**Robotic lawn mower for small gardens**

**Who and why**
- Owners of lawns up to 400 m² who want them cut without attention.
- It works inside our existing boundary-wire loop and recharges at our existing station.

**Performance**
- 18 V supply, 25 W average while mowing, 1 hour per charge.
- Swath of at least 150 mm.
- Cutting height from 25 mm or lower to 50 mm or higher, in steps of 10 mm or finer, set without tools.
- Slopes up to 25 percent.

**Size and handling**
- At most 650 mm long, 400 mm wide and 280 mm high.
- At most 8 kg, carried in one hand.
- The owner changes blades with a common screwdriver.

**Environment**
- Outdoors all season in sun and rain, and hosed clean. Protection IP45.

**Safety (IEC 60335-2-107)**
- Senses obstacles, and being lifted at any side.
- Blades stop within 2 s.
- Stop control on top, which works without software.
- Starting takes two separate actions.
- A removable device disables the machine.

**Charging station (fixed)**
- Two tongues, each 24 mm wide and 12 mm high, centred 111 mm above the ground.
- Their contact faces look at each other, 30 mm apart.
- 32 V DC, 1.3 A.

**Volume and cost**
- 50,000 a year.
- Shop price €599, factory cost at most €150.

**Maker**
- We make moulded garden appliances.
- The largest moulding we can run is 600 by 400 mm.
- The line assembles by hand and screwdriver, and has no equipment for welding plastics.

# The design

**1. Loads from the brief**

- Climbing: 8 kg on 25 percent needs 19 N, and rolling in grass about 11 N more (coefficient 0.15). On two wheels of 104 mm radius that is 30 × 0.104 / 2 = 1.6 N m each.
- Collision: 7.2 kg at 0.38 m/s carries 0.5 J.
- Carrying: about 5.6 kg of chassis, 55 N, hangs from whatever the hand holds.
- Energy: 25 W for an hour is 25 Wh. Five cells at 18 V and 2.0 Ah hold 36 Wh.

**2. Two driven wheels in front, one caster behind**

Four driven wheels would grip best. Each motor with its gearbox weighs 0.46 kg, so two more take 7.2 kg past the 8 kg limit. Rear drive would let a small caster meet roots first; here the 208 mm wheels do. One caster keeps three points on the ground and costs one arm and one set of bearings. The price is that the driven wheels lose load uphill.

**3. A dry chassis under a loose shell**

A fixed body with a bumper strip would sense the nose but not lifting. So a sealed chassis carries everything, and the shell floats on four sprung posts, 8 mm level and 6 mm up.

- Magnets in the shell show a push to sensors at nose and tail. A rubber buffer ends the float, because 8 mm at 0.38 m/s lasts only 21 ms.
- Each post has its own lift sensor, so lifting one side is enough.
- The carrying handle is the bar under the tail window. Two turn locks reach over ledges of the shell with 6.4 mm of air. They leave the lift free, then carry the chassis.
- No wire goes to the shell. With the locks open it pulls off for cleaning.

The tub is PP-GF30 with 3.4 mm walls, the lid ASA with 3 mm. Plastic welding is not available and would bar repair, so 14 screws squeeze a 5 mm sponge cord into a 3.4 mm groove, by a third.

**4. Drives as cartridges**

A 15 W motor at 5,900 rpm gives 24 mN m. Through 25:1 that would be about 0.5 N m, too little. Through three planetary stages of 169:1, at an assumed 70 percent, it is 2.9 N m. The drive is rated at 2.0 N m and peaks at 4.5, against 1.6 needed. The wheel turns at 35 rpm, which gives 0.38 m/s.

Motor, gearbox and bearings lie in one line, from 11 mm off the centre to the tyre's outer edge at 170 mm. That fits the width limit. The socket is 58 mm across, so an axle height of 104 mm just keeps it above the tub's floor at 74.

With three times the mower's weight on one wheel (212 N), the needle bearing takes 212 × 40.5 / 14 = 610 N and the ball bearing 400 N. The ball bearing's static rating is about 2.4 kN.

**5. Cutter**

A fixed bar hits a stone with the whole rotor behind it. Three swinging blades fold back instead. They sweep 170 mm at 2,800 rpm, with tips at 25 m/s. At full speed over ground each blade advances 2.7 mm. The pull on a blade's pivot is 0.0026 kg × 0.067 m × 293² = 15 N.

The motor drives the disc directly, which saves a belt and its seal. Blades are stainless 420 on slotted shoulder screws, for the owner's screwdriver. The screws go in with thread locker, which a plain screw needs again at every blade change. If the owner forgets it, a blade can fly off at 20 m/s. So the threads must get a dry locking coat, which isn't in the model yet.

**6. Cutting height by one turn**

A motorised adjuster would need another motor, gears and driver; the cost aim rules it out. A hand spindle of 4 mm pitch needs ten turns for 40 mm. A cam does it in 300 degrees, and its knob points straight at a scale. Nine notches give 20 to 60 mm in steps of 5.

The motor's cup slides on two 6 mm rods. At a friction of 0.2, a finger 42 mm from either rod needs a sleeve of 2 × 0.2 × 42 = 17 mm; it has 24. The cam's slope of 26 degrees does not lock itself, so a sprung detent holds it. A bellows seals cup to tub. The cam drives the cup both ways, because the stretched bellows pulls it up.

**7. Controls, power and wiring**

- STOP moves two magnets off two sensors; either one stops the machine. A latch circuit holds the stop, and the processor cannot override it.
- START needs its latch slid 5 mm before the hood can be pressed.
- A key under the tail turns the logic supply off through a reed switch, and pulls out.
- Transistors short the motor windings as brakes.
- The main board lies in the nose. The lid's sensors plug into a control board under the deck, so one ribbon with slack joins lid and tub. The cutter's lead has a loop for its travel.
- Two bronze leaves, 33 mm over their crests, stand behind the tail window. The tongues' faces, 30 mm apart, push each about 1.4 mm inward.
- Bought: motors, gearboxes, battery, bearings, shaft seals, sensors, magnets and standard screws.

**8. Making 50,000 a year**

- *Covers, chassis, wheels, buttons:* injection moulded, with draft and cored screw bosses. ASA where sun and colour matter, PP for wheels, glass-filled nylon for flange, cup and disc, acetal for cams.
- *Shell:* about 568 by 351 mm, within the press. The lower tail curves under, so it is a separate skirt whose mould opens along the mower.
- *Drive bearing seats and guide sleeves:* moulded small, then bored or reamed.
- *Bellows, sockets, buffer:* compression-moulded EPDM.
- *Wheel shafts:* turned, with milled flats. *Wheel hubs:* sintered, which forms hexagon and flats in one stroke.
- *Blades and contacts:* stamped. *Springs:* coiled or bent.
- *Boards:* four layers for the main board, two for the control board.

**9. Assembly and service**

1. Fit vent, grommet, reed switch and key to the tub.
2. Build both drive cartridges, push them in from the sides, and screw them on.
3. Fit bellows, frame, rods, cam and detent. Lower the motor in its cup, add the cam's top, then hub and guard from below.
4. Fit contacts, caster, loop coils, main board, battery and gasket.
5. Build the lid with control board, buttons, locks and posts. Plug in the ribbon and close 14 screws.
6. Fit knob, wheels and blade disc.
7. Screw panel and skirt to the shell, press it onto the posts, and close the locks.

Blades change from below. The battery needs the shell and the knob off and the lid open.

**10. Check against the brief**

| Target | Verdict |
|---|---|
| 400 m² | To be tested. 0.38 m/s × 0.17 m sweeps 233 m² an hour before overlap |
| 18 V, 1 hour | 18 V met; the hour to be tested. 36 Wh allows a 36 W average |
| 25 W average | To be tested. The cutter at its rated 0.08 N m alone gives 23 W, and rolling on the level takes 4 W more, so at that load 25 W is missed even before losses. If grass asks for that torque on average, the disc must turn slower |
| Swath 150 mm | Met, 170 |
| Height 25 to 50 mm | Met, 20 to 60 in steps of 5 |
| 25 percent slope | Torque met, 2.0 against 1.6 N m; grip to be tested |
| 650 × 400 × 280 mm | Met, about 570 × 353 × 244 |
| 8 kg, one hand | Mass met, 7.2 kg; carrying by the tail handle to be tested |
| Blade change | Screwdriver met, slotted screws; safe refitting stays open until they have the dry locking coat. The coat wears with use, so each spare blade must come with a new coated screw, and its pack must tell the owner to throw the old one away |
| IP45 | To be tested |
| A season in the sun | Not shown. The panel's PC, the wheels' PP and the shell locks' PA6 need UV-stable grades, still to be chosen |
| Obstacle and lift sensing, 2 s blade stop, IEC 60335-2-107 | To be tested |
| Stop, two-action start, removable key | All provided; the stop circuit to be tested |
| Station and wire loop | Met on contact spacing and height; charging and reading the loop to be tested |
| Moulding size, no plastic welding | Met |
| Assembly by hand and screwdriver | Missed as drawn: bearings and guide rods need a press, blade inserts a heated tool, caster collars metal welding. Suppliers must deliver these ready-built, or the line needs the tools |
| €150 | Not costed. Hand height setting, one caster and direct cutter drive serve it |

Weak spots:

- With no friction brake, the mower can creep on a slope. Whether gear friction holds the 19 N must be worked out; if it doesn't, each drive motor needs a brake that grips without current.
- Turning on the spot, the tail sweeps a radius of about 375 mm and the nose about 220, so a half turn needs a passage of about 600 mm.
- The cutter motor sits in a plastic cup inside the sealed chassis, and its temperature must be measured.
- Changing the battery opens the rim seal, which must then be tested again.

design.py (build123d, millimetres) builds the pieces and their assembly, and ends with product, the parts list, where each made piece names the folder of its shop programs. Its other words: bodies: what moves as one, the first standing still; joins: how the copies of a body hold; joints: a tree, each at 0 in the pose drawn; stops: copies that meet at the end of a range; loops: pins that close a linkage; couples: gears, screws, belts and cables; followers: pushed along until they touch; rolls: how it runs on the floor; springs: their two ends; cables: drawn only; order: each copy with the way it comes from, and how far; show: about six seconds of the product at work; along: threaded on before the wire is fixed; bends: pressed aside as the other moves; yearly: how many are made in a year; spec: the ratings, loads, sizes and flows of such a product; drives: what moves each axis; tools: tool points with their payload; unit: two parts of one bought reducer or screw. Part 1 of 3:

FILE: design.py
"""Robotic lawn mower with front drive: a floating shell over a sealed chassis. The nose points to -y, the drive axle lies along x."""
import math
from functools import cache

from build123d import *


# Axes
AXLE_Z = 104
CUTTER_Y = 75
KNOB_Y = 125
CASTER_Y, CASTER_R, CASTER_TRAIL = 300, 37.5, 22
STEM_Y = CASTER_Y - CASTER_TRAIL
PIVOT_Y, PIVOT_Z = 228, 208  # the pin of the stop and start buttons
CUT_TOP, CUT_TRAVEL, CUT_STEP, KNOB_TURN = 60, 40, 5, 300
FLOAT, LIFT = 8, 6  # the shell's travel in a collision and when it is lifted

# Skin. Each row is a crease radius (0: none) and the points of one half of a section, from the side to the middle.
# The body's sections fan about the wheel arch from nose to tail; the skirt's run round the tail from top to bottom.
BODY_CREASES = [0, 0, 2.5, 9, 6, 2.5, 0, 1.5, 1.5, 0]  # side, side, shoulder, fender crest, valley, panel edge, crown, recess top, recess foot, middle
BODY = [
    (0, [(177, -110, 40), (176, -135, 40), (156, -161, 40), (139, -170, 40), (119, -177, 40), (105, -181, 40), (90, -185, 40), (76, -189, 40), (65, -191, 40), (31, -196, 40)]),
    (0, [(177, -104, 62), (175, -133, 75), (156, -159, 85), (139, -168, 88), (121, -175, 89), (104, -180, 88), (90, -183, 89), (76, -187, 88), (64, -189, 88), (30, -194, 88)]),
    (1.5, [(176, -99, 80), (173, -128, 101), (163, -144, 119), (140, -159, 130), (119, -168, 134), (100, -174, 136), (86, -180, 132), (73, -185, 120), (63, -188, 112), (31, -192, 111)]),
    (1.5, [(176, -96, 84), (173, -126, 106), (164, -141, 126), (140, -156, 138), (119, -165, 142), (99, -172, 142), (83, -177, 138), (71, -182, 125), (61, -184, 119), (30, -188, 118)]),
    (0, [(175, -88, 102), (173, -116, 129), (167, -126, 153), (146, -141, 163), (122, -157, 164), (101, -166, 163), (86, -171, 161), (72, -175, 159), (62, -177, 157), (31, -182, 156)]),
    (10, [(175, -74, 114), (173, -101, 148), (169, -105, 176), (147, -117, 190), (122, -137, 185), (102, -149, 183), (88, -154, 184), (74, -157, 184), (63, -159, 184), (30, -161, 184)]),
    (4, [(175, -64, 122), (175, -86, 160), (171, -88, 191), (146, -98, 207), (119, -117, 197), (99, -129, 196), (86, -135, 195), (74, -138, 195), (63, -139, 195), (30, -141, 195)]),
    (5, [(175, -54, 128), (175, -73, 171), (172, -72, 203), (146, -81, 220), (119, -97, 205), (95, -106, 212), (84, -112, 212), (72, -114, 214), (63, -115, 214), (30, -119, 215)]),
    (2, [(175, -48, 130), (176, -65, 176), (172, -63, 208), (148, -70, 226), (120, -85, 209), (96, -94, 217), (85, -99, 218), (72, -102, 219), (63, -105, 219), (29, -108, 221)]),
    (0, [(174, -42, 132), (176, -57, 180), (172, -55, 213), (148, -61, 231), (120, -76, 212), (96, -85, 220), (86, -90, 221), (77, -93, 222), (70, -96, 219), (30, -100, 220)]),
    (0, [(175, -25, 136), (176, -33, 187), (172, -32, 221), (148, -35, 240), (121, -44, 220), (100, -48, 228), (89, -49, 231), (77, -49, 234), (70, -50, 229), (30, -50, 233)]),
    (0, [(175, -14, 137), (175, -19, 189), (173, -18, 223), (148, -19, 243), (121, -26, 223), (101, -29, 231), (89, -31, 234), (76, -32, 237), (69, -35, 231), (29, -32, 235)]),
    (0, [(175, -5, 137), (174, -5, 189), (172, -5, 224), (147, -5, 244), (121, -11, 225), (102, -15, 232), (87, -18, 235), (63, -22, 240), (56, -24, 235), (30, -19, 236)]),
    (0, [(175, 10, 136), (174, 14, 188), (170, 16, 224), (147, 16, 243), (123, 13, 227), (104, 8, 234), (84, 5, 238), (62, 0, 242), (56, 1, 237), (30, 0, 238)]),
    (0, [(174, 40, 128), (173, 50, 177), (171, 54, 212), (150, 54, 233), (127, 52, 226), (108, 50, 235), (87, 50, 240), (62, 51, 244), (55, 51, 239), (30, 51, 240)]),
    (0, [(175, 75, 113), (173, 85, 155), (172, 90, 189), (157, 89, 212), (138, 87, 221), (114, 86, 236), (88, 87, 241), (63, 87, 244), (56, 87, 240), (31, 86, 240)]),
    (0, [(175, 105, 102), (174, 110, 144), (170, 113, 183), (160, 114, 202), (148, 115, 216), (124, 115, 236), (95, 115, 240), (65, 115, 244), (56, 115, 242), (31, 115, 243)]),
    (0, [(177, 144, 102), (174, 144, 143), (169, 145, 183), (160, 146, 198), (151, 146, 211), (131, 147, 234), (101, 147, 239), (71, 146, 242), (59, 146, 242), (31, 146, 243)]),
    (0, [(174, 193, 112), (168, 194, 149), (161, 194, 185), (153, 195, 196), (144, 195, 207), (127, 196, 230), (99, 196, 236), (74, 197, 238), (61, 196, 239), (31, 196, 239)]),
    (0, [(162, 237, 125), (157, 239, 157), (149, 244, 188), (141, 245, 197), (133, 246, 206), (119, 249, 223), (97, 250, 228), (74, 248, 231), (61, 250, 231), (32, 250, 232)]),
    (0, [(154, 261, 131), (145, 273, 163), (135, 282, 192), (127, 285, 198), (119, 287, 204), (105, 289, 216), (90, 290, 218), (73, 289, 221), (62, 288, 222), (30, 290, 223)]),
    (0, [(155, 271, 134), (137, 295, 165), (119, 310, 192), (111, 313, 197), (102, 317, 201), (88, 318, 209), (76, 318, 210), (63, 321, 211), (52, 321, 212), (26, 323, 214)]),
    (0, [(153, 277, 135), (131, 310, 162), (107, 330, 187), (98, 333, 193), (86, 337, 197), (74, 341, 199), (64, 343, 201), (54, 345, 202), (46, 345, 203), (23, 348, 204)]),
    (0, [(149, 283, 132), (130, 318, 152), (106, 342, 167), (96, 349, 170), (84, 356, 172), (73, 360, 173), (62, 363, 175), (53, 365, 175), (43, 367, 176), (22, 371, 178)]),
    (0, [(147, 287, 125), (129, 325, 125), (104, 350, 125), (94, 357, 125), (83, 364, 125), (72, 369, 125), (60, 374, 125), (50, 377, 125), (44, 378, 125), (22, 384, 125)]),
]
SKIRT = [
    (0, [(178, 0, 96), (177, 70, 112), (177, 125, 124), (176, 169, 134), (166, 223, 146), (150, 268, 156), (136, 305, 164), (112, 340, 172), (74, 359, 177), (30, 369, 179)]),
    (2, [(175, 144, 34), (174, 159, 73), (172, 179, 111), (170, 196, 129), (163, 230, 136), (150, 270, 145), (136, 305, 152), (112, 341, 157), (73, 362, 159), (29, 373, 160)]),
    (3, [(153, 162, 31), (152, 175, 69), (153, 187, 92), (153, 204, 101), (146, 234, 108), (134, 269, 116), (120, 307, 125), (99, 338, 131), (70, 362, 137), (30, 372, 140)]),
    (1.5, [(140, 167, 29), (134, 178, 67), (128, 192, 88), (123, 205, 93), (113, 234, 98), (99, 268, 105), (87, 306, 112), (77, 333, 115), (65, 351, 116), (29, 356, 116)]),
    (3, [(137, 178, 26), (131, 189, 57), (125, 201, 75), (120, 212, 84), (110, 236, 88), (98, 268, 87), (85, 304, 89), (74, 331, 90), (62, 349, 90), (29, 354, 91)]),
    (3, [(135, 191, 24), (130, 200, 48), (127, 207, 63), (124, 215, 73), (119, 235, 77), (108, 268, 77), (96, 305, 78), (84, 334, 79), (67, 355, 81), (28, 362, 82)]),
    (0, [(133, 204, 20), (130, 211, 20), (128, 218, 20), (125, 224, 20), (121, 238, 20), (110, 269, 20), (97, 307, 20), (85, 335, 20), (69, 357, 20), (28, 365, 20)]),
]
SHELL_WALL, PANEL_WALL, PANEL_GAP = 3, 2.8, 1.0
SEAM_Y, SEAM_Z, SEAM_SLOPE = 123, 111.5, 0.225  # where the skirt meets the shell
ARCH = [(-128, 55), (-126, 90), (-120, 125), (-98, 169), (-68, 195), (-38, 209), (2, 216), (45, 208), (74, 192), (96, 172), (114, 144), (SEAM_Y, SEAM_Z)]
ARCH_X, NOSE_FOOT, SKIRT_FOOT = 122, 53, 49
# Outlines from above: x, y and a corner radius, one half from front to back
PANEL = [(45, -141, 150), (97, -131, 34), (110, -70, 200), (115, 10, 300), (114, 74, 70), (138, 121, 10), (150, 128, 6), (144, 190, 300), (130, 255, 200), (112, 303, 70), (58, 342, 110)]
OPENING = [(57, 72, 26), (73, 150, 200), (74, 230, 200), (62, 303, 30)]
OPENING_Y, OPENING_Z, OPENING_BOW = 105, 241, 1600  # crest of the skin along the opening, and how gently it falls away
BADGE = [(66, 133), (85, 143), (100, 153), (107, 164), (109, 185), (106, 220), (99, 256), (93, 272), (86, 277), (74, 278), (61, 277)]
GRIP = [(52, 327, 3), (52, 390, 3)]
# The shell's deck under the panel
DECK_Z, DECK_HIGH = 190, 214
DECK = [(-200, DECK_Z), (-58, DECK_Z), (-22, DECK_HIGH), (88, DECK_HIGH), (126, DECK_Z), (400, DECK_Z)]
DECK_OPENING = [(80, 40, 15), (86, 188, 15), (57, 216, 15), (56, 322, 20)]
POSTS = [(78, -85), (75, 232)]
BALL_Z = 203
TOWER_Y, BUFFER_D, DOME_Z = -95, 26, 201.8
REAR_TOWER, LOCK_LEDGE_X = (-67, 266), 58.5
SHELL_MAGNETS = [(0, TOWER_Y, DOME_Z), (*REAR_TOWER, DECK_Z)]
DRAIN_Y, DRAIN_D = 15, 6  # drilled where the sprue stood
NOSE_DRAINS = [(70, -122), (50, -66)]  # cored in the deck's low front part
PANEL_SCREWS = [(42, -116, DECK_Z), (98, 25, DECK_HIGH), (130, 205, DECK_Z), (84, 292, DECK_Z)]
SKIRT_SCREWS = [(141, 236, 130), (112, 312, 146), (45, 350, 153)]
WINDOW_X, WINDOW_Z = 60, (87, 134)

# Chassis
FLOOR_Z, REAR_FLOOR_Z, RIM_Z, TUB_WALL, TUB_DRAFT = 74, 112, 142, 3.4, 3
TUB = [(62, -150, 90), (112, -122, 30), (112, 130, 200), (104, 185, 200), (81, 268, 60), (58, 312, 26)]
RIM_SCREWS = [(0, 0.76), (1, 0.55), (2, 0.2), (2, 0.72), (3, 0.35), (4, 0.28), (6, 0.17)]  # side of the outline, and how far along it
GATE_EAR = 6
LID_WALL, LEDGE_Z, FRONT_DECK_Z, TOP_Z, FLANGE_Z, EAR_Z = 3, 153, 170, 200, 145, 153
TOWERS = [(0, TOWER_Y, FRONT_DECK_Z, 193), (*REAR_TOWER, LEDGE_Z, 182)]  # of the bump sensors: x, y, root, top
TOWER_ROOF, BRACE_Z, BRACE_END = 2.5, 154, -62
FRONT_DECK = [(50, -138, 20), (56, -62, 14), (101, -48, 14), (101, 150, 60), (89, 198, 14), (58, 217, 12), (51, 312, 24)]
HUMP = [(66, -34, 16), (76, 60, 60), (74, 176, 30), (50, 210, 30), (48, 311, 22)]
TUB_RIBS, FLOOR_RIBS, DECK_RIBS = (-100, -78, -52, 44, 78, 100, 122), (-32, 150), (-30, -5, 20, 45, 70, 95, 120, 145)
CORD, GROOVE = 5, 3.4
GROMMET_AT, VENT_AT = (40, 268), (-40, 268)
LEAD_CLIPS, CLIP_Z, LEAD_PITCH = [(86, 140), (86, 90)], 89, 2.8
KEY_CLIPS = [(-94, 140), (-94, 90)]
LID_CLIPS, LID_CLIP_Z, SENSOR_LEAD = [(58, 104), (-58, 104), (-51, 76)], 189, 2.5

# Drive: heights along the axle are measured from the socket's face
SOCKET_X = 120
DRIVE_SCREWS = [(i * 30, j * 20) for i in (1, -1) for j in (1, -1)]
GEAR_SCREWS = [(20.8 * math.cos(math.radians(a)), 20.8 * math.sin(math.radians(a))) for a in (90, 210, 330)]
MOTOR_EARS, MOTOR_FACE = [(-x, -y) for x, y in GEAR_SCREWS], -52
GEAR_RATIO, GEAR_FACE, BEARING_AT, NEEDLE_AT, SEAL_AT, HUB_AT, HUB_LONG = 169, -11, -9, 3, 15.4, 21.5, 9
SHAFT_D, SHAFT_FLATS, SHAFT_END, HEX = 12, 10.2, 45, 20
BORED_SEATS = [(27.92, BEARING_AT + 8, GEAR_FACE), (20.92, NEEDLE_AT, SEAL_AT)]  # for the 6001 and the HK1512: diameter, floor, mouth

# Wheel: heights are measured from the tyre's inner edge
WHEEL_X, TYRE_R, TYRE_WIDE, LUGS, SPOKES, FACE_R, CAP_R, WEB_Z = 141, 99, 29, 16, 5, 89, 26.5, 17
SPOKE_WINDOW = [(33.5, -7.5, 3.5), (83, -15.5, 6), (83, 15.5, 6), (33.5, 7.5, 3.5)]
DISH = [(CAP_R + 0.4, 5.3), (48, 6.5), (74, 2.5), (FACE_R - 1, 0)]  # radius, and depth under the rim
SCOOP = [(29.5, -11, 5), (76, -30.5, 5), (85, 0, 50), (76, 30.5, 5), (29.5, 11, 5)]
SCOOP_FLOOR = [(35.5, -8, 3), (66, -20.8, 4), (72, 0, 35), (66, 20.8, 4), (35.5, 8, 3)]
WHEEL_TURNS = 167, 67.5
FACE_TOP, FACE_T, CAP_TOP, HOOK_Z, CAP_HOOK_Z, WEB_T = TYRE_WIDE + 0.5, 2.4, TYRE_WIDE - 2.2, WEB_Z - 3.1, 14, 3

# Cutter, at its highest
WELL_Z, WELL_R, FRAME_Z, CUP_TOP, CUP_SIDE = 104, 50, 106, 168, 54
FRAME_SCREWS, FRAME_RIM = [(36, -48), (60, 0), (33, 50)], 6
FRAME_OPENING, FRAME_CORNER = 57, 10.5  # close round the cup, so that the frame takes a knock on the blade guard
CUP_GUSSET, GUSSET_T = [(27, -8, 0), (45, 20, 0), (41, 27, 0), (21, 27, 0)], 3.5  # joins a sleeve to the cup's wall
GUIDES, GUIDE_BOSS, SLEEVE = [(40, 22), (-40, 22)], 119.2, (160, 184.2)
SLEEVE_BORES = 6.2, 6.1  # reamed and greased; the close one is on the side to which the rising ramp pushes, and the wider one takes up the scatter of the rods' distance
GUARD_SCREWS, GUARD_COLLAR = [(i * 19.5, j * 19.5) for i in (1, -1) for j in (1, -1)], 7
MOTOR_SCREWS = [(i * 10.6, j * 10.6) for i in (1, -1) for j in (1, -1)]
CAM_Z, CAM_R, RAMP_Z, CAM_LID, CAM_HUB, STEM_TOP = 112, 20, 158, 172.5, 186, 224
BELLOWS_R, BELLOWS_WALL, FOLDS, FOLD_LAND = (36.5, 46.1), 3.2, 5, 0.5
BELLOWS_FLANGE = 2.5  # both flanges are squeezed to 2
DETENT_WIRE, DETENT_BEND, DETENT_NOSE, DETENT_AT = 1.4, 2.3, 2, (26.8, 32)
DISC_Z, DISC_R, DISC_T, BLADE_AT, HUB_SCREWS_R, HUB_SET_Z = 61, 70, 2.5, 57.5, 12.5, 8
INSERT_HOLE, INSERT_BOSS = 5.6, 5.7  # for a headed M4 heat-set insert, 6.3 over its knurl
BLADE_LONG, BLADE_WIDE, BLADE_T, BLADE_EYE, BLADE_HOLE, BLADE_EDGE = 35, 18, 0.61, 8, 5.3, 20

# Controls
KNOB_R, KNOB_Z, KNOB_TOP, KNURLS, ARROW = 28, 202.2, 232, 40, 120
LIGHTS, LIGHT_PEG = [(x, 170) for x in (-18, -6, 6, 18)], 2.8
PIN_D, PIN_LONG, PIN_SEAT, PIN_EYE, LUG_X = 3, 74, 2.97, 3.3, 24.5
BUTTON_Z, HOOD_TOP, START_TURN, LATCH_TRAVEL, SPRING_SEAT = 204, 222, 4, 5, 216
STOP_Z, STOP_TURN, STOP_ARM_X = 205.4, 6, 28.4
START_SPRING, START_MAGNET, STOP_SPRING, STOP_MAGNET = (-11, 202), (12, 196, 202.6), (0, 256), (24.5, 195, 201)
LATCH_PEGS = [(25, 206), (-25, 206)]
LOCK_AT, LOCK_R, LOCK_REACH, LOCK_T, LOCK_TURN, LOCK_PEG = (37, 294), 11, 33, 3, 70, 4
LOCK_TOP, RING_GROOVE = TOP_Z + LOCK_T + 0.2, 1.9
RING_SEAT = [(4.2, RING_GROOVE), (4.2, 0.7), (4.45, 0)]  # radius and depth of a friction ring's bore, with its lead-in
KEY_AT, KEY_REACH, KEY_MAGNET, KEY_GRIP = (-34, 234), 16.2, (0, -7.3), 16  # under the tail
KEY_SWITCH = KEY_AT[0], KEY_AT[1] + 8.5
KEY = Pos(*KEY_AT, REAR_FLOOR_Z) * Rot(180, 0, 0)

# Caster
ROD_D = 7.938
ROD_BEND, ARM_X, ARM_Z, STEM_END, AXLE_END = 9, 35, 82, 138, -18
STEM_BEARINGS, WHEEL_BEARINGS, CASTER_HALF = (100, 121), (-9, 12), 21.5

# Posts, boards, battery and contacts
POST_Z, POST_SPRING, SLIDER_FOOT, CAP_Z, CAP_EAR = 161.5, 29.5, 126, 142, 15
PEDESTAL_Z, CAP_FOOT = POST_Z - 2.5, SLIDER_FOOT - 9
LIFT_SENSOR, LIFT_SENSOR_X = (4, 8, 10), -12.05
SPIGOT_R, BEAD_AT = 5.6, 3
BOOT_LONG, POST_FOLDS = POST_Z + POST_SPRING - LEDGE_Z, (7.5, 30, 4)  # the folds: from, to, count
MAIN_AT, MAIN_SIZE, MAIN_HOLES = (0, -79, 106), (140, 98), [(x, y) for x in (-64, 0, 64) for y in (-43, 43)]
CONTROL_AT, CONTROL_SIZE, CONTROL_HOLES = (0, 220, 191.2), (80, 140), [(x, y) for x in (-34, 34) for y in (-40, 40)]
BOARD_T, BOARD_CORNER, MAIN_HOLE, CONTROL_HOLE = 1.6, 3, 3.2, 2.7
PLUGS = {"left": (46, 38), "right": (-46, 38), "cutter": (17, 38), "battery": (-18, 38), "charge": (61, 8), "key": (-61, -16), "ribbon": (-53, 7), "left coil": (60, -30), "right coil": (-60, -30)}
CONTROL_PLUG = (-15, -62)
SENSOR_PLUGS = [(30, -60), (-30, -8), (30, 26), (-30, 28), (-30, 4), (-30, 16)]  # the four lift sensors, then the two bump sensors
COILS = [(86, -114), (-86, -114)]
BATTERY_Y, BATTERY_SIZE, BRACKET_X, BATTERY_LEAD = 181, (94, 20, 68), 60, -37
BATTERY_PAD = 56, 14, 3
BRACKET_Z = FLOOR_Z + TUB_WALL + BATTERY_SIZE[2] + 2  # its underside squeezes the pad by a third
HOLDER_Y, HOLDER_Z, HOLDER_SCREWS = 316, 111, [(50, 294), (-50, 294)]
HOLDER_LONG, HOLDER_WALL = 26, 2.5
CONTACT_X, CONTACT_T, CONTACT_WIDE = 4.4, 0.38, 9

# Coil springs: outside diameter, wire and fitted length
LATCH_SPRING = (0, 204, HOOD_TOP + 2.15)
COILED = {"post": (15.6, 2.3, POST_SPRING), "lift": (13.6, 0.8, PEDESTAL_Z - LID_WALL - SLIDER_FOOT), "button": (7.6, 0.8, SPRING_SEAT - TOP_Z), "latch": (4, 0.45, 16)}


def both(points):
    """Points and their mirror images in x."""
    return [(side * p[0], *p[1:]) for p in points for side in (1, -1)]


def whole(half):
    """A symmetric outline from its +x half."""
    return half + [(-p[0], *p[1:]) for p in half[::-1]]


def polar(radius, angle, x=0, y=0):
    return x + radius * math.cos(math.radians(angle)), y + radius * math.sin(math.radians(angle))


def lean(height, draft):
    return abs(height) * math.tan(math.radians(draft))


def box(width, depth, radius, x=0, y=0):
    """The corners of a rounded rectangle."""
    return [(x + i * width / 2, y + j * depth / 2, radius) for i, j in ((1, -1), (1, 1), (-1, 1), (-1, -1))]


def outline(corners, inset=0, z=0):
    """A level wire round corners (x, y, radius), counter-clockwise, moved inward by inset."""
    points, bends = [Vector(x, y, z) for x, y, _ in corners], []
    for k, point in enumerate(points):
        a, b = (point - points[k - 1]).normalized(), (points[(k + 1) % len(points)] - point).normalized()
        turn, inward = math.atan2(a.cross(b).Z, a.dot(b)), Vector(0, 0, 1).cross(a + b).normalized()
        point += inward * (inset / math.cos(turn / 2))
        radius = corners[k][2] and max(corners[k][2] - math.copysign(1, turn) * inset, 0.3)
        reach = radius * math.tan(abs(turn) / 2)
        bends.append((point - a * reach, point + inward * math.copysign(radius / math.cos(turn / 2) - radius, turn), point + b * reach))
    edges = []
    for before, (start, middle, end) in zip(bends[-1:] + bends, bends):
        edges.append(Edge.make_line(before[2], start))
        if (end - start).length > 1e-6:
            edges.append(Edge.make_three_point_arc(start, middle, end))
    return Wire(edges)


def pad(corners, z0, z1, draft=1.0, inset=0.0):
    """An outline raised from z0 to z1, narrowing by the draft."""
    if not draft:
        return Solid.extrude(Face(outline(corners, inset, z0)), (0, 0, z1 - z0))
    return Solid.make_loft([outline(corners, inset, z0), outline(corners, inset + lean(z1 - z0, draft), z1)], ruled=True)


def turned(profile, x=0, y=0):
    """A profile of (radius, z) revolved about an upright axis."""
    return Solid.revolve(Face(Wire.make_polygon([(x + r, y, z) for r, z in profile])), 360, Axis((x, y, 0), (0, 0, 1)))


def peg(d, z0, z1, x=0, y=0, draft=0.7):
    """A round of diameter d at z0, narrowing by the draft toward z1."""
    return turned([(0, z0), (d / 2, z0), (d / 2 - lean(z1 - z0, draft), z1), (0, z1)], x, y)


def rod(d, z0, z1, x=0, y=0):
    return peg(d, z0, z1, x, y, 0)


def across(wire, x0, x1):
    """A side view of (y, z), or a wire drawn so, extruded along x."""
    wire = wire if isinstance(wire, Wire) else Wire.make_polygon(wire)
    return Solid.extrude(Plane.YZ.offset(x0) * Face(wire), (x1 - x0, 0, 0))


def along_y(solid):
    """Lays a solid down, so that its z becomes y and its y becomes -z."""
    return solid.rotate(Axis.X, -90)


def cut(*solids):
    add(list(solids), mode=Mode.SUBTRACT)


def creased(points, radii):
    """Control points, with one more on each side of every crease."""
    out = []
    for k, (point, radius) in enumerate(zip(points, radii)):
        beside = lambda other: point + (other - point) * min(radius / (other - point).length, 0.3)
        out += [beside(points[k - 1]), point, beside(points[k + 1])] if radius else [point]
    return out


def faired(points):
    """Points along the cubic B-spline of these control points, closer together at its ends."""
    spans = len(points) - 3
    knots, out = [0, 0, 0, *range(spans + 1), spans, spans, spans], []
    for t in [k + i / steps for k, steps in enumerate([14] + [3] * (spans - 2) + [14]) for i in range(steps)] + [spans]:
        k = min(int(t), spans - 1)
        near = points[k:k + 4]
        for level in (1, 2, 3):
            near = [a + (b - a) * ((t - knots[k + j + level]) / (knots[k + j + 4] - knots[k + j + level])) for j, (a, b) in enumerate(zip(near, near[1:]))]
        out.append(near[0])
    return out


def sunk(net, depth):
    """A net of points moved depth inward, mitred at its creases."""
    def normal(k, j):
        k, j = min(max(k, 0), len(net) - 2), min(max(j, 0), len(net[0]) - 2)
        return (net[k][j + 1] - net[k + 1][j]).cross(net[k + 1][j + 1] - net[k][j]).normalized()

    sums = [[normal(k, j) + normal(k - 1, j) + normal(k, j - 1) + normal(k - 1, j - 1) for j in range(len(row))] for k, row in enumerate(net)]
    return [[point + way * (4 * depth / way.dot(way)) for point, way in zip(*pair)] for pair in zip(net, sums)]


def skin(rows, creases, depth):
    """The solid lofted through the rows, or the room that lies depth inside it."""
    net = [[Vector(p) for p in whole(points)] for _, points in rows]
    inner = sunk(net, depth)
    for k in (0, -1):
        first, last = net[k][0], net[k][len(net[k]) // 2]
        inner[k] = [Vector(p.X, p.Y, first.Z + (p.Y - first.Y) * (last.Z - first.Z) / (last.Y - first.Y)) for p in inner[k]]
    wires = []
    for section in zip(*(faired(creased(line, [radius for radius, _ in rows])) for line in zip(*inner))):
        poles = creased(section, creases + creases[::-1])
        spans = len(poles) - 3
        wires.append(Wire([Edge.make_bspline(poles, [0, 0, 0, *range(spans + 1), spans, spans, spans], 3), Edge.make_line(poles[-1], poles[0])]))
    return Solid.make_loft(wires)


@cache
def body(depth=0.0):
    return skin(BODY, BODY_CREASES, depth)


@cache
def tail(depth=0.0):
    return skin(SKIRT, [0] * 10, depth)


def seam(y):
    return SEAM_Z + SEAM_SLOPE * (y - SEAM_Y)


def under_shell():
    """All that lies below the shell's rim: under the nose, in the wheel arches on each side of the deck, and under the skirt's seam."""
    corner = (ARCH[0][0] - 17, NOSE_FOOT + 1)
    edges = [Edge.make_line((-260, NOSE_FOOT - 5), corner), Edge.make_bezier(corner, (ARCH[0][0] - 1, NOSE_FOOT + 1.5), (ARCH[0][0], 68)), Edge.make_spline([(ARCH[0][0], 68), *ARCH[1:]])]
    edges += Wire.make_polygon([ARCH[-1], (440, seam(440)), (440, -10), (-260, -10), (-260, NOSE_FOOT - 5)], close=False).edges()
    return across(Wire(edges), -260, 260) - pad(box(2 * ARCH_X, 220, 0), DECK_Z - 10, 230, 0)


SKIRT_SIDE = [(SEAM_Y, SEAM_Z, 0), (SEAM_Y + 1, SKIRT_FOOT, 16), (440, SKIRT_FOOT + 8, 0), (440, seam(440), 0)]


def skirt_side():
    """The skirt seen from the side, extruded."""
    return across(outline(SKIRT_SIDE), -260, 260)


def tray(grow=0.0):
    """The recess in which the panel lies, with the grip at the tail."""
    walls = pad(whole(PANEL), 180, 260, -1.5, 0.8 - grow) + pad(whole(GRIP), 180, 260, -14, 3.5 - grow)
    return walls & across([(y, z - grow) for y, z in DECK] + [(400, 270), (-200, 270)], -200, 200)


def mouth(grow, height):
    """The outline of the panel's opening, grown outward, at a height that depends on y."""
    plan = outline(whole(OPENING))
    points = [plan.position_at(k / 48) + plan.tangent_at(k / 48).cross(Vector(0, 0, grow)) for k in range(48)]
    return Wire([Edge.make_spline([(p.X, p.Y, height(p.Y)) for p in points], periodic=True, parameters=list(range(49)))])


def crown(rise):
    return lambda y: OPENING_Z + rise - (y - OPENING_Y) ** 2 / OPENING_BOW


def skin_z(x, y):
    return max(point.Z for point, _ in body().find_intersection_points(Axis((x, y, 0), (0, 0, 1))))


def boss(screw, root, top, x=0, y=0):
    """A boss for a thread-forming screw, twice as wide as the screw at its top."""
    return peg(2 * screw + 2 * lean(top - root, 0.6), root, top, x, y, 0.6)


def pilot(screw, mouth_z, end, x=0, y=0):
    """The cored hole for a thread-forming screw, with its lead-in."""
    r, way = 0.41 * screw, math.copysign(1, end - mouth_z)
    return turned([(0, mouth_z), (r + 0.4, mouth_z), (r, mouth_z + 0.5 * way), (r - lean(end - mouth_z, 0.5), end), (0, end)], x, y)


def seat(d, floor, mouth_z, draft=0.6, tight=0.2):
    """The profile of a moulded press seat, from its floor to its mouth: a land without draft, draft, and a lead-in."""
    r, way = (d - tight) / 2, math.copysign(1, mouth_z - floor)
    return [(r, floor), (r, floor + 3 * way), (r + lean(abs(mouth_z - floor) - 3.5, draft), mouth_z - 0.5 * way), (r + 0.5, mouth_z)]


def rib(a, b, thick, root, top):
    """A wall from point a to point b, thick at its top."""
    a, b = Vector(a), Vector(b)
    return Pos((a + b) / 2) * Rot(0, 0, math.degrees(math.atan2((b - a).Y, (b - a).X))) * pad(box((b - a).length, thick, 0), root, top, 0.6, -lean(top - root, 0.6))


def clips(places, gap, root, top):
    """Pairs of prongs that hold a lead which runs along y."""
    return [rib((x + side, y - 4), (x + side, y + 4), 1.8, root, top) for x, y in places for side in (gap / 2 + 0.9, -gap / 2 - 0.9)]


def ring(bore, outside, z0, z1):
    return turned([(bore / 2, z0), (outside / 2, z0), (outside / 2, z1), (bore / 2, z1)])


def flatted(d, flats, z0, z1):
    """A round with two flats."""
    return rod(d, z0, z1) & pad(box(flats, d + 2, 0), z0, z1, 0)


def hexagon(flats):
    return [(*polar(flats / math.sqrt(3), a), 1) for a in range(0, 360, 60)]


def wire_of(corners, d):
    """Round wire bent along corners (point, bend radius)."""
    points, edges, last = [Vector(p) for p, _ in corners], [], Vector(corners[0][0])
    for before, point, after, (_, radius) in zip(points, points[1:], points[2:], corners[1:]):
        a, b = (point - before).normalized(), (after - point).normalized()
        reach = radius * math.tan(math.radians(a.get_angle(b) / 2))
        if (point - a * reach - last).length > 1e-4:
            edges.append(Edge.make_line(last, point - a * reach))
        last = point + b * reach
        edges.append(Edge.make_tangent_arc(point - a * reach, a, last))
    path = Wire(edges + [Edge.make_line(last, points[-1])])
    return Solid.sweep(Face(Wire.make_circle(d / 2, Plane(points[0], z_dir=points[1] - points[0]))), path)


def skirt_tab(x, y, z, outward, foot):
    """A slotted tab under the shell, against which a boss of the skirt is screwed."""
    side = math.copysign(1, x)
    return pad(box(13 + outward, 2.4, 0, x + side * outward / 2, y - 1.2), foot, 215, -0.5, -lean(foot - z, 0.5) * math.copysign(1, foot - z))


def shell_form():
    """The shell's outside as one solid, with the turrets of the posts, the dome over the bump buffer, the magnets' pockets, the locks' ledges and the grip's lip."""
    turrets = [turned([(0, DECK_Z - 1), (16.8, DECK_Z - 1), (15.6, BALL_Z + 1.4), (0, BALL_Z + 1.4)], x, y) for x, y in both(POSTS)]
    dome = turned([(0, DECK_Z - 1), (24, DECK_Z - 1), (23.6, DOME_Z), (0, DOME_Z)], 0, TOWER_Y)
    pockets = [turned([(5.08, z - 1), (7.1, z - 1), (7, z + 3), (5.08, z + 3)], x, y) for x, y, z in SHELL_MAGNETS]
    ledges = [rib((x, y - 15), (x, y + 14), 2.2, DECK_Z - 1, TOP_Z - LIFT - 0.4) for x, y in both([(LOCK_LEDGE_X, LOCK_AT[1])])]
    return body() - tray() + [*turrets, dome, *pockets, *ledges, rib((-54, GRIP[0][1] + 1), (54, GRIP[0][1] + 1), 2, DECK_Z - 1, 200)]


def shell_room():
    under = DECK_Z - SHELL_WALL
    tabs = [skirt_tab(x, y, z, 40 if abs(x) > WINDOW_X else 0, seam(y) + 2) for x, y, z in both(SKIRT_SCREWS)]
    seats = [turned([(0, under - 1), (14.2, under - 1), (12.9, BALL_Z - 1.4), (0, BALL_Z - 1.4)], x, y) for x, y in both(POSTS)]
    return body(SHELL_WALL) - [tray(SHELL_WALL), *tabs] + [*seats, peg(BUFFER_D + 2 * FLOAT + 0.2, under - 1, 199, 0, TOWER_Y)]


def shell_windows():
    holes = [rod(4, z - 4, z + 1, x, y) for x, y, z in both(PANEL_SCREWS)] + [rod(16, BALL_Z - 2, BALL_Z + 2, x, y) for x, y in both(POSTS)]
    drains = [peg(DRAIN_D, DECK_Z - SHELL_WALL - 1, DECK_Z + 1, x, y, -1) for x, y in both(NOSE_DRAINS)]
    return [*holes, *drains, pad(whole(DECK_OPENING), 180, 220, -1)]


def shell_tongues():
    return [(skirt_tab(x, y, z, 0, z - 6) & rod(60, z - 7, seam(y) + 4, x, y)) - pad(box(3.8, 8, 0, x, y), z - 7, z + 1.9) for x, y, z in both(SKIRT_SCREWS)]


def make_shell():
    """The floating cover, with wheel arches and a sunken deck for the panel."""
    form, room, tongues = shell_form(), shell_room(), shell_tongues()
    with BuildPart() as part:
        add(form)
        cut(under_shell(), *shell_windows())
        cut(room)
        add(tongues)
        cut(rod(DRAIN_D, DECK_HIGH - SHELL_WALL - 1, DECK_HIGH + 1, 0, DRAIN_Y))
    return part.part


def charging_window():
    return along_y(pad(box(2 * WINDOW_X, WINDOW_Z[1] - WINDOW_Z[0], 8, 0, -sum(WINDOW_Z) / 2), 335, 385, -1.5, 0.5))


def skirt_room():
    """What lies inside the skirt, less its bosses and with their screw holes."""
    screws = both(SKIRT_SCREWS)
    holes = [along_y(pilot(3.5, y, y + 30, x, -z)) for x, y, z in screws]
    return tail(SHELL_WALL) - [along_y(peg(7, y, y + 70, x, -z, -0.6)) - hole for (x, y, z), hole in zip(screws, holes)]


def make_rear_skirt():
    """The lower tail, with the charging window; the bar under the window is the carrying handle."""
    room = skirt_room()
    with BuildPart() as part:
        add(tail())
        add(skirt_side(), mode=Mode.INTERSECT)
        cut(room, charging_window())
    return part.part


def collar():
    return Solid.make_loft([mouth(11, lambda y: 262), mouth(5.8, crown(3)), mouth(-0.9, crown(-5.2)), mouth(-1.5, lambda y: 229 - 0.068 * y)], ruled=True)


def funnel():
    return Solid.make_loft([mouth(8, lambda y: 262), mouth(2.5, crown(3)), mouth(-3.3, crown(-4)), mouth(-5, lambda y: 190)], ruled=True)


def panel_plan():
    return pad(whole(PANEL), 180, 260, -1.5, 0.8 + PANEL_GAP)


def panel_seams():
    path = Wire([Edge.make_spline([(x, y, skin_z(x, y) + 0.2) for x, y in BADGE])])
    line = Solid.sweep(Face(Wire.make_circle(0.6, Plane(path @ 0, z_dir=path % 0))), path)
    return [line, line.mirror(Plane.YZ)]


def panel_room():
    """What lies under the panel, less the collar of its opening and its bosses."""
    return body(PANEL_WALL) - [collar(), *(boss(3.5, 255, z, x, y) - pilot(3.5, z, skin_z(x, y) - 4.5, x, y) for x, y, z in both(PANEL_SCREWS))]


def make_top_panel():
    """The smoked panel, with the opening for knob and buttons."""
    room = panel_room()
    with BuildPart() as part:
        add(body())
        add(panel_plan(), mode=Mode.INTERSECT)
        cut(funnel(), *panel_seams())
        cut(room)
    return part.part


def make_shell_socket():
    """A grommet in the shell that snaps over a post's ball and grips it"""
    with BuildPart() as part:
        with BuildSketch(Plane.XZ):
            with BuildLine():
                Polyline((4.3, -3.3), (4.3, -4), (5.4, -5), (6.4, -5), (7.2, -3.2), (10.5, -3.2), (10.5, -1.4), (8.05, -1.4), (8.05, 1.4), (10, 1.4), (10, 2.2), (7, 3.4), (5, 6), (3.1, 6), (3.1, 4.4))
                RadiusArc((3.1, 4.4), (4.3, -3.3), 5.4)
            make_face()
        revolve()
    return part.part


def spigot(root, tip):
    """The profile of a post spring's spigot, with a bead behind which the spring's closed end coil catches."""
    way = math.copysign(1, tip - root)
    return [(SPIGOT_R, root), *((SPIGOT_R + proud, root + (BEAD_AT + along) * way) for proud, along in ((0, -0.6), (0.15, -0.2), (0.15, 0.4), (0, 1.4))), (5, tip)]


def make_post_ball():
    """The top of a post, with a spigot for its spring"""
    flange = POST_Z + POST_SPRING - BALL_Z
    with BuildPart() as part:
        Sphere(5.5)
        add(turned([(0, flange - 6), *spigot(flange, flange - 6)[::-1], (10, flange), (10, flange + 2), (4.2, flange + 3), (3.2, flange + 4.5), (3.2, -2), (0, -2)]))
        cut(turned([(0, flange - 6), (3.4, flange - 6), (3.25, flange - 0.5), (1.6, flange + 2), (1.45, 2), (0, 2.8)]))
    return part.part


def make_lift_slider():
    """The foot of a post, which rises when the shell is lifted"""
    foot, seat_z = SLIDER_FOOT - POST_Z, PEDESTAL_Z - POST_Z
    with BuildPart() as part:
        add(turned([(0, foot), (3.5, foot), (3.93, foot + 0.5), (4.22, seat_z), (8.5, seat_z), (8.5, 0), *spigot(0, 6), (3.4, 6), (3.25, 0), (2.1, -1.5), (1.8, foot + 13.5), (0, foot + 13.5)]))
        cut(pilot(3.5, foot, foot + 11))
    return part.part


def make_lift_cap():
    """Seals a slider off from the chassis's inside, and holds its sensor beside the magnet"""
    thick, wide, high = LIFT_SENSOR
    face, back = LIFT_SENSOR_X + thick / 2, LIFT_SENSOR_X - thick / 2
    with BuildPart() as part:
        add([peg(19.8, CAP_Z, CAP_FOOT), pad([(0, -CAP_EAR - 9, 4), (13, 0, 10.8), (0, CAP_EAR + 9, 4), (-13, 0, 10.8)], CAP_Z, CAP_Z - 2.2)])
        add(pad(box(4, wide + 2, 0, face + 1.95), CAP_Z, CAP_FOOT, 0.5))
        add([rib((face + 2, y), (back, y), 1.2, CAP_Z, CAP_FOOT) for y in (wide / 2 + 0.8, -wide / 2 - 0.8)] + [rib((face + 1, 0), (back, 0), 1.2, CAP_Z, CAP_FOOT + high)])
        cut(peg(15.9, CAP_Z, CAP_FOOT + 2), *(rod(3.2, CAP_Z - 3, CAP_Z, 0, y) for y in (CAP_EAR, -CAP_EAR)))
    return part.part


def make_lift_sensor():
    with BuildPart() as part:
        Box(*LIFT_SENSOR, align=(Align.CENTER, Align.CENTER, Align.MIN))
    return part.part


def zigzag(low, high, z0, z1, folds, land=0.8):
    """The folds of a bellows, each with a land at its crest and its root."""
    turns = [(high if k % 2 else low, z0 + (z1 - z0) * k / (2 * folds) + side * land / 2) for k in range(1, 2 * folds) for side in (-1, 1)]
    return [(low, z0), *turns, (low, z1)]


def make_post_bellows():
    """Grips the pedestal on the deck and the spring's top coil, and so covers the slider's bore."""
    with BuildPart() as part:
        add(turned([(11.7, 0), (11.7, 6.2), *zigzag(11.3, 15.3, *POST_FOLDS), (9.2, BOOT_LONG - 5), (9.2, BOOT_LONG), (7.55, BOOT_LONG), (7.55, BOOT_LONG - 5.5), *zigzag(9.3, 13.3, *POST_FOLDS)[::-1], (10.05, 6.2), (10.05, 0)]))
    return part.part


def make_bump_buffer():
    """Covers the front bump sensor's tower and ends the shell's float."""
    with BuildPart() as part:
        add(turned([(9.72, 2), (11.7, 0), (20, 0), (19, 3), (15, 5), (BUFFER_D / 2, 12), (BUFFER_D / 2, 24), (11, 26), (0, 26), (0, 23), (9.45, 23)]))
    return part.part


def rim_screws():
    """Where each rim screw stands, and the point of the tub's wall beside it."""
    corners, out = [Vector(x, y) for x, y, _ in whole(TUB)[-1:] + whole(TUB)], []
    for side, share in RIM_SCREWS:
        a, b = corners[side], corners[side + 1]
        wall, outward = a + (b - a) * share, (b - a).normalized().cross(Vector(0, 0, 1))
        out += [tuple((i * p.X, p.Y) for p in (wall + outward * 11, wall - outward * 2)) for i in (1, -1)]
    return out


def gate_pad(ear, z):
    """Squares off one ear of the rim, so that the gate is trimmed flush."""
    x, y = rim_screws()[GATE_EAR][0]
    return pad(box(ear / 2 + 0.2, 6, 0, x + ear / 4 + 0.1, y), RIM_Z, z)


def drive_place(side):
    """The frame of the left (1) or right (-1) drive: z points outward along the axle, y up."""
    return Location(Plane((side * SOCKET_X, 0, AXLE_Z), (0, side, 0), (side, 0, 0)))


def tub_form(inset):
    """The tub's outside, or the room that lies inset inside it, with the step for the caster and the pocket under the nose."""
    step = across([(204 - inset, 60), (209 - inset, REAR_FLOOR_Z + inset), (340, REAR_FLOOR_Z + inset), (340, 60)], -130, 130)
    return pad(whole(TUB), RIM_Z, FLOOR_Z + inset, TUB_DRAFT, inset) - step - pad(box(70, 60, 6, 0, -75), FLOOR_Z - 1 + inset, FLOOR_Z + 14 + inset, 20, -inset)

def make_lower_chassis():
    """The tub that carries drives, cutter, battery, main board, key and caster."""
    floor, rear_floor = FLOOR_Z + TUB_WALL, REAR_FLOOR_Z + TUB_WALL
    sockets = [peg(58, 0, -16, draft=-0.6)] + [boss(4.2, -16, 0, x, y) for x, y in DRIVE_SCREWS] + [rib((0.7 * x, 0.7 * y), (0.93 * x, 0.93 * y), 2, -16, -1) for x, y in DRIVE_SCREWS]
    bosses = [(4.2, x, CUTTER_Y + y, FRAME_Z) for x, y in both(FRAME_SCREWS)] + [(4.2, x, BATTERY_Y, FRAME_Z) for x in (BRACKET_X, -BRACKET_X)]
    bosses += [(2.9, MAIN_AT[0] + x, MAIN_AT[1] + y, MAIN_AT[2]) for x, y in MAIN_HOLES]
    low, high = STEM_BEARINGS
    with BuildPart() as part:
        add([tub_form(0), pad(whole(TUB), RIM_Z, RIM_Z - 5.8, 1, -7), gate_pad(9.4, RIM_Z - 3.5)])
        add([drive_place(side) * solid for side in (1, -1) for solid in sockets])
        add([solid for at, wall in rim_screws() for solid in (peg(9.4, RIM_Z, RIM_Z - 16, *at), rib(wall, at, 2, RIM_Z - 4, RIM_Z - 15))])
        add([rib((side * 106, y), (side * 115, y), 2, RIM_Z - 4, FLOOR_Z + 22) for y in TUB_RIBS for side in (1, -1)])
        cut(tub_form(TUB_WALL), pad(whole(TUB), RIM_Z, RIM_Z - GROOVE, 0, -4.6) - pad(whole(TUB), RIM_Z, RIM_Z - GROOVE, 0, 0.6))
        # Cutter well, bosses, battery pocket, coil sockets and caster boss
        add(peg(2 * WELL_R + 8, floor - 1, WELL_Z, 0, CUTTER_Y, 1))
        add([boss(screw, floor - 1, top, x, y) for screw, x, y, top in bosses])
        add([rib((0.8 * x, CUTTER_Y + 0.8 * y), (0.96 * x, CUTTER_Y + 0.96 * y), 1.8, floor - 1, WELL_Z - 3) for x, y in both(FRAME_SCREWS)])
        add([rib((x, y), (x + math.copysign(14, x), y), 1.8, floor - 1, floor + 16) for screw, x, y, _ in bosses[2 * len(FRAME_SCREWS):] if x])
        add([rib((-104, y), (104, y), 2, floor - 1, floor + 8) for y in FLOOR_RIBS])
        add(pad(box(*BATTERY_SIZE[:2], 9.5, 0, BATTERY_Y), floor - 1, floor + 20, 1, -2.9) - pad(box(*BATTERY_SIZE[:2], 9.5, 0, BATTERY_Y), floor, floor + 21, -1, -0.2))
        add([peg(16.6, floor - 1, floor + 16, x, y) - [turned([(0, floor), *seat(12, floor, floor + 16, tight=0.15), (0, floor + 16)], x, y), pad(box(2.6, 20, 0, x, y), floor + 17, floor + 1)] for x, y in COILS])
        add(clips(LEAD_CLIPS, 4.1, floor - 1, CLIP_Z + 3) + clips(KEY_CLIPS, SENSOR_LEAD + 0.1, floor - 1, CLIP_Z + 3))
        add([peg(28, REAR_FLOOR_Z + 1, low, 0, STEM_Y), peg(28, REAR_FLOOR_Z + 1, high + 7, 0, STEM_Y)] + [boss(3.5, rear_floor - 1, rear_floor + 11, x, y) for x, y in HOLDER_SCREWS])
        # The key's seat, its keeper's boss, and the socket of its switch
        add([KEY * solid for solid in (peg(11, -2, -6.6), boss(2.9, -2, -7, -KEY_REACH), rod(5.5, -1, 2.7, -KEY_REACH))] + [peg(10, rear_floor - 1, rear_floor + 10, *KEY_SWITCH)])
        cut(KEY * turned([(0, -4.9), (3.15, -4.9), (3.2, -RING_GROOVE), *((r, -depth) for r, depth in RING_SEAT), (0, 0)]), KEY * pilot(2.9, 2.7, -5.2, -KEY_REACH))
        cut(turned([(0, rear_floor), *seat(6, rear_floor, rear_floor + 10, tight=-0.3), (0, rear_floor + 10)], *KEY_SWITCH))
        add([peg(1.2, rear_floor - 1, rear_floor + 8, *polar(3.45, angle, *KEY_SWITCH), 0.6) for angle in (30, 150, 270)])  # crush ribs hold the reed switch
        # Bores and holes
        cut(peg(2 * WELL_R + 1.1, FLOOR_Z - 1, WELL_Z + 1, 0, CUTTER_Y, 1), rod(10, REAR_FLOOR_Z, rear_floor, *GROMMET_AT), rod(6.4, REAR_FLOOR_Z, rear_floor, *VENT_AT))
        cut(turned([(0, low), *seat(22, low + 7, low)[::-1], (9.7, low + 7), (9.55, REAR_FLOOR_Z + 2), (9.7, high), *seat(22, high, high + 7), (0, high + 7)], 0, STEM_Y))
        cut(*(drive_place(side) * solid for side in (1, -1) for solid in [peg(49.4, 0, -18, draft=0.5)] + [pilot(4.2, 0, -11, x, y) for x, y in DRIVE_SCREWS]))
        cut(*(pilot(screw, top, floor if screw > 3 else top - 11, x, y) for screw, x, y, top in bosses), *(peg(3.6, FLOOR_Z, top - 13.5, x, y) for _, x, y, top in bosses[-len(MAIN_HOLES):]))
        cut(*(pilot(4.2, RIM_Z, RIM_Z - 14, *at) for at, _ in rim_screws()), *(pilot(3.5, REAR_FLOOR_Z, rear_floor + 9, x, y) for x, y in HOLDER_SCREWS))
    return part.part


def make_rim_gasket():
    """A ring of closed-cell EPDM sponge, squeezed by a third"""
    path = outline(whole(TUB), -2)
    with BuildPart() as part:
        with BuildSketch(Plane(path @ 0, z_dir=path % 0)):
            Circle(CORD / 2)
        sweep(path=path)
    return part.part


def lid_form(inset):
    """The upper chassis's three levels, or the room that lies inset inside them."""
    slope = across([(-40 + inset / 5, FRONT_DECK_Z - 4 - inset), (45 + inset / 5, TOP_Z - inset), (330, TOP_Z - inset), (330, 150), (-40, 150)], -100, 100)
    hump = pad(whole(HUMP), FRONT_DECK_Z - 1 - inset, TOP_Z + 1, 3, inset) & slope
    return pad(whole(TUB), RIM_Z, LEDGE_Z - inset, 3, inset - 2.6) + pad(whole(FRONT_DECK), LEDGE_Z - 1 - inset, FRONT_DECK_Z - inset, 3, inset) + hump


def hinge_bore(d):
    return Pos(0, PIVOT_Y, PIVOT_Z) * Rot(0, 90, 0) * rod(d, -45, 45)


def tower_braces():
    """Ribs under the deck that lead a collision from the front tower into the walls"""
    root = FRONT_DECK_Z - 1
    star = [rib(polar(8, a, 0, TOWER_Y), polar(70, a, 0, TOWER_Y), 1.6, root, BRACE_Z + 1) for a in range(0, 360, 45)]
    within = pad(whole(FRONT_DECK), LEDGE_Z - 1, FRONT_DECK_Z, 3, LID_WALL / 2) & pad(box(200, 100, 0, 0, BRACE_END - 50), LEDGE_Z, FRONT_DECK_Z, 0)
    return [peg(20.4, root, BRACE_Z, 0, TOWER_Y), rib((-55, BRACE_END), (55, BRACE_END), 1.6, root, BRACE_Z + 0.5), *(brace & within for brace in star)]


def make_upper_chassis():
    """The green lid that carries posts, buttons, shell locks and control board."""
    under = TOP_Z - LID_WALL
    guides = [(x, CUTTER_Y + y) for x, y in GUIDES]
    board = [(CONTROL_AT[0] + x, CONTROL_AT[1] + y) for x, y in CONTROL_HOLES]
    ears = [(x, y + side * CAP_EAR) for x, y in both(POSTS) for side in (1, -1)]
    with BuildPart() as part:
        add([lid_form(0), pad(whole(TUB), RIM_Z, FLANGE_Z, 1, -7), gate_pad(11, FLANGE_Z)])
        add([solid for at, wall in rim_screws() for solid in (peg(11, RIM_Z, EAR_Z, *at), rib(wall, at, 9.6, RIM_Z, FLANGE_Z), rib(wall, at, 2.6, RIM_Z, EAR_Z - 0.5))])
        add([turned([(0, root - 1), (11.6, root - 1), (11.6, root), (10, root + 1.6), (10 - lean(top - root - 1.6, 0.7), top), (0, top)], x, y) for x, y, root, top in TOWERS])
        add([peg(20.9, LEDGE_Z - 1, PEDESTAL_Z, x, y) for x, y in both(POSTS)])
        cut(lid_form(LID_WALL))
        # Under the deck
        add(tower_braces())
        cut(*(peg(14.4, top - TOWER_ROOF, LEDGE_Z - 4, x, y, -0.7) for x, y, _, top in TOWERS))
        add([boss(2.2, under + 1, CONTROL_AT[2] + BOARD_T, x, y) for x, y in board] + [boss(2.9, LEDGE_Z - 1, CAP_Z, x, y) for x, y in ears])
        add([turned([(0, LEDGE_Z - 1), (0, CAP_Z + 1.15), (9.6, CAP_Z + 1.15), (9.6, CAP_Z), (10.7, CAP_Z), (10.9, LEDGE_Z - 1)], x, y) for x, y in both(POSTS)])
        cut(*(peg(15.8, CAP_Z, PEDESTAL_Z - LID_WALL, x, y, 0.5) for x, y in both(POSTS)))
        add([peg(11.6, PEDESTAL_Z - 2, SLIDER_FOOT + LIFT, x, y, 0.5) for x, y in both(POSTS)])
        add([rib((x, y + side * 10), (x, y + side * 13), 1.6, LEDGE_Z - 1, CAP_Z + 1) for x, y in both(POSTS) for side in (1, -1)])
        add([peg(11.4, under + 1, 185.2, x, y) for x, y in guides] + [peg(18.6, under + 1, CAM_HUB + 0.6, 0, KNOB_Y)] + [boss(2.9, under + 1, LOCK_TOP - 12, x, y) for x, y in both([LOCK_AT])])
        add(clips(LID_CLIPS, SENSOR_LEAD + 0.1, under + 1, LID_CLIP_Z - 2))
        add([rib((-66, y), (66, y), 1.6, under + 1, under - 6) for y in (60, 142)])
        # On the deck
        add([rib((side * 99.5, y), (side * 112, y), 1.8, LEDGE_Z - 1, LEDGE_Z + 8) for y in DECK_RIBS[:-1] for side in (1, -1)])
        add([rib((side * 73, y), (side * 98, y), 1.8, FRONT_DECK_Z - 1, FRONT_DECK_Z + 6) for y in DECK_RIBS[3:] for side in (1, -1)])
        add([pad(box(4, 11, 1, x, PIVOT_Y), TOP_Z - 1, PIVOT_Z + 4.5) for x in (LUG_X, -LUG_X)] + [peg(4.6, TOP_Z - 1, 209.8, 0, 195.5)])
        add([rod(6.1, TOP_Z - 1, LOCK_TOP, x, y) for x, y in both([LOCK_AT])] + [rod(LOCK_PEG, TOP_Z - 1, TOP_Z + LOCK_T, x, y) for x, y in both([polar(LOCK_R, 180 - LOCK_TURN / 2, *LOCK_AT)])])
        add([peg(6, TOP_Z - 1, TOP_Z + 2.5, *at, 5) for at in (START_SPRING, STOP_SPRING)])
        cut(hinge_bore(PIN_SEAT), *(peg(4.8, RIM_Z, EAR_Z, *at, 0.5) for at, _ in rim_screws()), *(rod(3.1, under, TOP_Z, x, y) for x, y in LIGHTS))
        cut(*(turned([(0, SLIDER_FOOT + LIFT), (4.1, SLIDER_FOOT + LIFT), (4.34, PEDESTAL_Z - 0.5), (4.8, PEDESTAL_Z), (0, PEDESTAL_Z)], x, y) for x, y in both(POSTS)))
        cut(*(pilot(2.9, CAP_Z, LEDGE_Z - 2.4, x, y) for x, y in ears), *(pilot(2.2, CONTROL_AT[2] + BOARD_T, under + 1.4, x, y) for x, y in board), *(pilot(2.9, LOCK_TOP, LOCK_TOP - 10.2, x, y) for x, y in both([LOCK_AT])))
        cut(*(turned([(0, 185.2), (3.9, 185.2), (3.1, 186.2), (3.06, FRAME_Z + 83.5), (2.2, FRAME_Z + 83.5), (2.1, under), (0, under)], x, y) for x, y in guides))
        cut(turned([(0, CAM_HUB + 0.6), (6.8, CAM_HUB + 0.6), (6.4, CAM_HUB + 1.1), (6.3, TOP_Z - 2.6), (7.65, TOP_Z - 2.6), (7.65, TOP_Z), (0, TOP_Z)], 0, KNOB_Y))
    return part.part


def make_drive_flange():
    """Holds a wheel shaft's bearings (6001, HK1512) and seal, and carries the gearbox"""
    plate = box(74, 60, 8)
    ball, needle = ([(d / 2, floor), (d / 2, mouth_z - math.copysign(0.5, mouth_z - floor)), (d / 2 + 0.5, mouth_z)] for d, floor, mouth_z in BORED_SEATS)
    with BuildPart() as part:
        add(pad(plate, 0, 9))
        cut(pad(plate, 10, 4, 1, 2.3))
        add([peg(30, 3, SEAL_AT + 5.4), peg(35.2, 1, GEAR_FACE), turned([(22.3, 1), (24.5, 1), (24.5, -3), (24, -4), (22.4, -4)])])
        add([peg(7.1, 1, GEAR_FACE, x, y) for x, y in GEAR_SCREWS])
        add([rib(polar(13, a), polar(reach, a), 1.8, 3, 8.5) for a, reach in ((0, 35), (180, 35), (60, 32.5), (120, 32.5), (240, 32.5), (300, 32.5))])
        cut(turned([(0, GEAR_FACE), *ball[::-1], (9.5, BEARING_AT + 8), (9.4, NEEDLE_AT), *needle, *seat(24, SEAL_AT, SEAL_AT + 5.4), (0, SEAL_AT + 5.4)]))
        cut(ring(50.6, 56, 0, 1.5), *(rod(4.6, 0, 4, x, y) for x, y in DRIVE_SCREWS), *(pilot(2.9, GEAR_FACE, 0, x, y) for x, y in GEAR_SCREWS))
    return part.part


SHAFT_DRIVE, SHAFT_DRIVE_FLATS, SHAFT_START = 9.95, 6.9, -22
CARRIER_FLATS = 7.05  # the socket in the gearbox's output
SHAFT_STEP = HUB_AT + HUB_LONG - 0.5
SHAFT = [(4.5, SHAFT_START), (SHAFT_DRIVE / 2, SHAFT_START + 0.5), (SHAFT_DRIVE / 2, BEARING_AT - 3), (7.5, BEARING_AT - 3), (7.5, BEARING_AT), (SHAFT_D / 2, BEARING_AT), (SHAFT_D / 2, SHAFT_STEP - 0.5), (5.5, SHAFT_STEP), (4, SHAFT_STEP), (4, SHAFT_STEP + 3), (5, SHAFT_STEP + 3), (5, SHAFT_END - 1), (4, SHAFT_END)]
SHAFT_CUTS = [(SHAFT_DRIVE_FLATS, SHAFT_START, BEARING_AT - 3), (SHAFT_FLATS, HUB_AT - 0.5, SHAFT_STEP)]  # across the flats, from, to


def make_wheel_shaft():
    with BuildPart() as part:
        add(turned([(0, SHAFT_START), *SHAFT, (0, SHAFT_END)]))
        for flats, z0, z1 in SHAFT_CUTS:
            cut(*(pad(box(6, 14, 0, side * (flats / 2 + 3)), z0, z1, 0) for side in (1, -1)))
    return part.part


HUB_FLANGE = 30, 2.5


def hub_bore(z0, z1):
    return flatted(SHAFT_D + 0.1, SHAFT_FLATS + 0.1, z0, z1)


def make_wheel_hub():
    with BuildPart() as part:
        Cylinder(HUB_FLANGE[0] / 2, HUB_FLANGE[1], align=(Align.CENTER, Align.CENTER, Align.MIN))
        add(pad(hexagon(HEX), HUB_FLANGE[1], HUB_LONG, 0))
        cut(hub_bore(0, HUB_LONG))
    return part.part


def dish(drop):
    """All that lies under the wheel's dished face, from drop below it."""
    *hollow, rim = [Vector(r, 0, FACE_TOP - depth - drop) for r, depth in DISH]
    arc = Edge.make_three_point_arc(*hollow)
    rest = Wire.make_polygon([rim, (FACE_R, 0, rim.Z - (0 if drop else 0.8)), (FACE_R, 0, 0), (DISH[0][0], 0, 0), hollow[0]], close=False)
    return Solid.revolve(Face(Wire([arc, Edge.make_tangent_arc(hollow[-1], arc % 1, rim), *rest.edges()])), 360, Axis.Z).rotate(Axis.Z, 90)


def make_wheel():
    """Tread with two staggered rows of lugs, ribbed web, and the dark frames of the five windows."""
    middle, web, seat = TYRE_WIDE / 2, WEB_Z - WEB_T, SOCKET_X + HUB_AT - WHEEL_X
    floor = seat + HUB_LONG
    lug = [(TYRE_R - 2, -3, 0), (AXLE_Z, -1.9, 0.8), (AXLE_Z, 1.9, 0.8), (TYRE_R - 2, 3, 0)]
    frame = (pad(SPOKE_WINDOW, WEB_Z - 1, TYRE_WIDE, 1, 0.3) - pad(SPOKE_WINDOW, TYRE_WIDE, WEB_Z, 3, 2)) & Rot(0, 0, -90) * across([(DISH[0][0], 0), (FACE_R, 0), *((r, FACE_TOP - depth - 0.6) for r, depth in DISH[::-1])], -20, 20)
    with BuildPart() as part:
        with BuildSketch(Plane.XZ):
            Polygon((0, seat + 2.5), (14, seat + 2.5), (14.1, floor - WEB_T), (32.2, floor - WEB_T), (32.4, web), (92.3, web), (92.5, TYRE_WIDE - WEB_T), (95.2, TYRE_WIDE - WEB_T), (95.6, 0), (TYRE_R - 0.2, 0), (TYRE_R, middle),
                    (TYRE_R - 0.2, TYRE_WIDE - 0.8), (TYRE_R - 1, TYRE_WIDE), (FACE_R + 0.6, TYRE_WIDE), (FACE_R + 0.3, WEB_Z), (29.4, WEB_Z), (29.2, floor), (0, floor), align=None)
        revolve()
        with PolarLocations(0, LUGS):
            add([pad(lug, middle, TYRE_WIDE - 0.8, 0.8), Rot(0, 0, 180 / LUGS) * pad(lug, middle, 0.3, 0.8)])
        with PolarLocations(0, SPOKES):
            add([rib(polar(r, a), polar(end, a), 1.8, root, floor - 2) for a in (-24, 0, 24) for r, end, root in ((31, 91.5, web + 1), (90.8, 97, TYRE_WIDE - 2))] + [frame])
            cut(Rot(0, 0, 180 / SPOKES) * (ring(2 * FACE_R - 6.4, 2 * FACE_R + 0.6, web, WEB_Z) & pad(box(20, 12, 0, FACE_R), web, WEB_Z, 0)))
        cut(pad(hexagon(HEX + 0.1), 0, WEB_Z, 0))
    return part.part
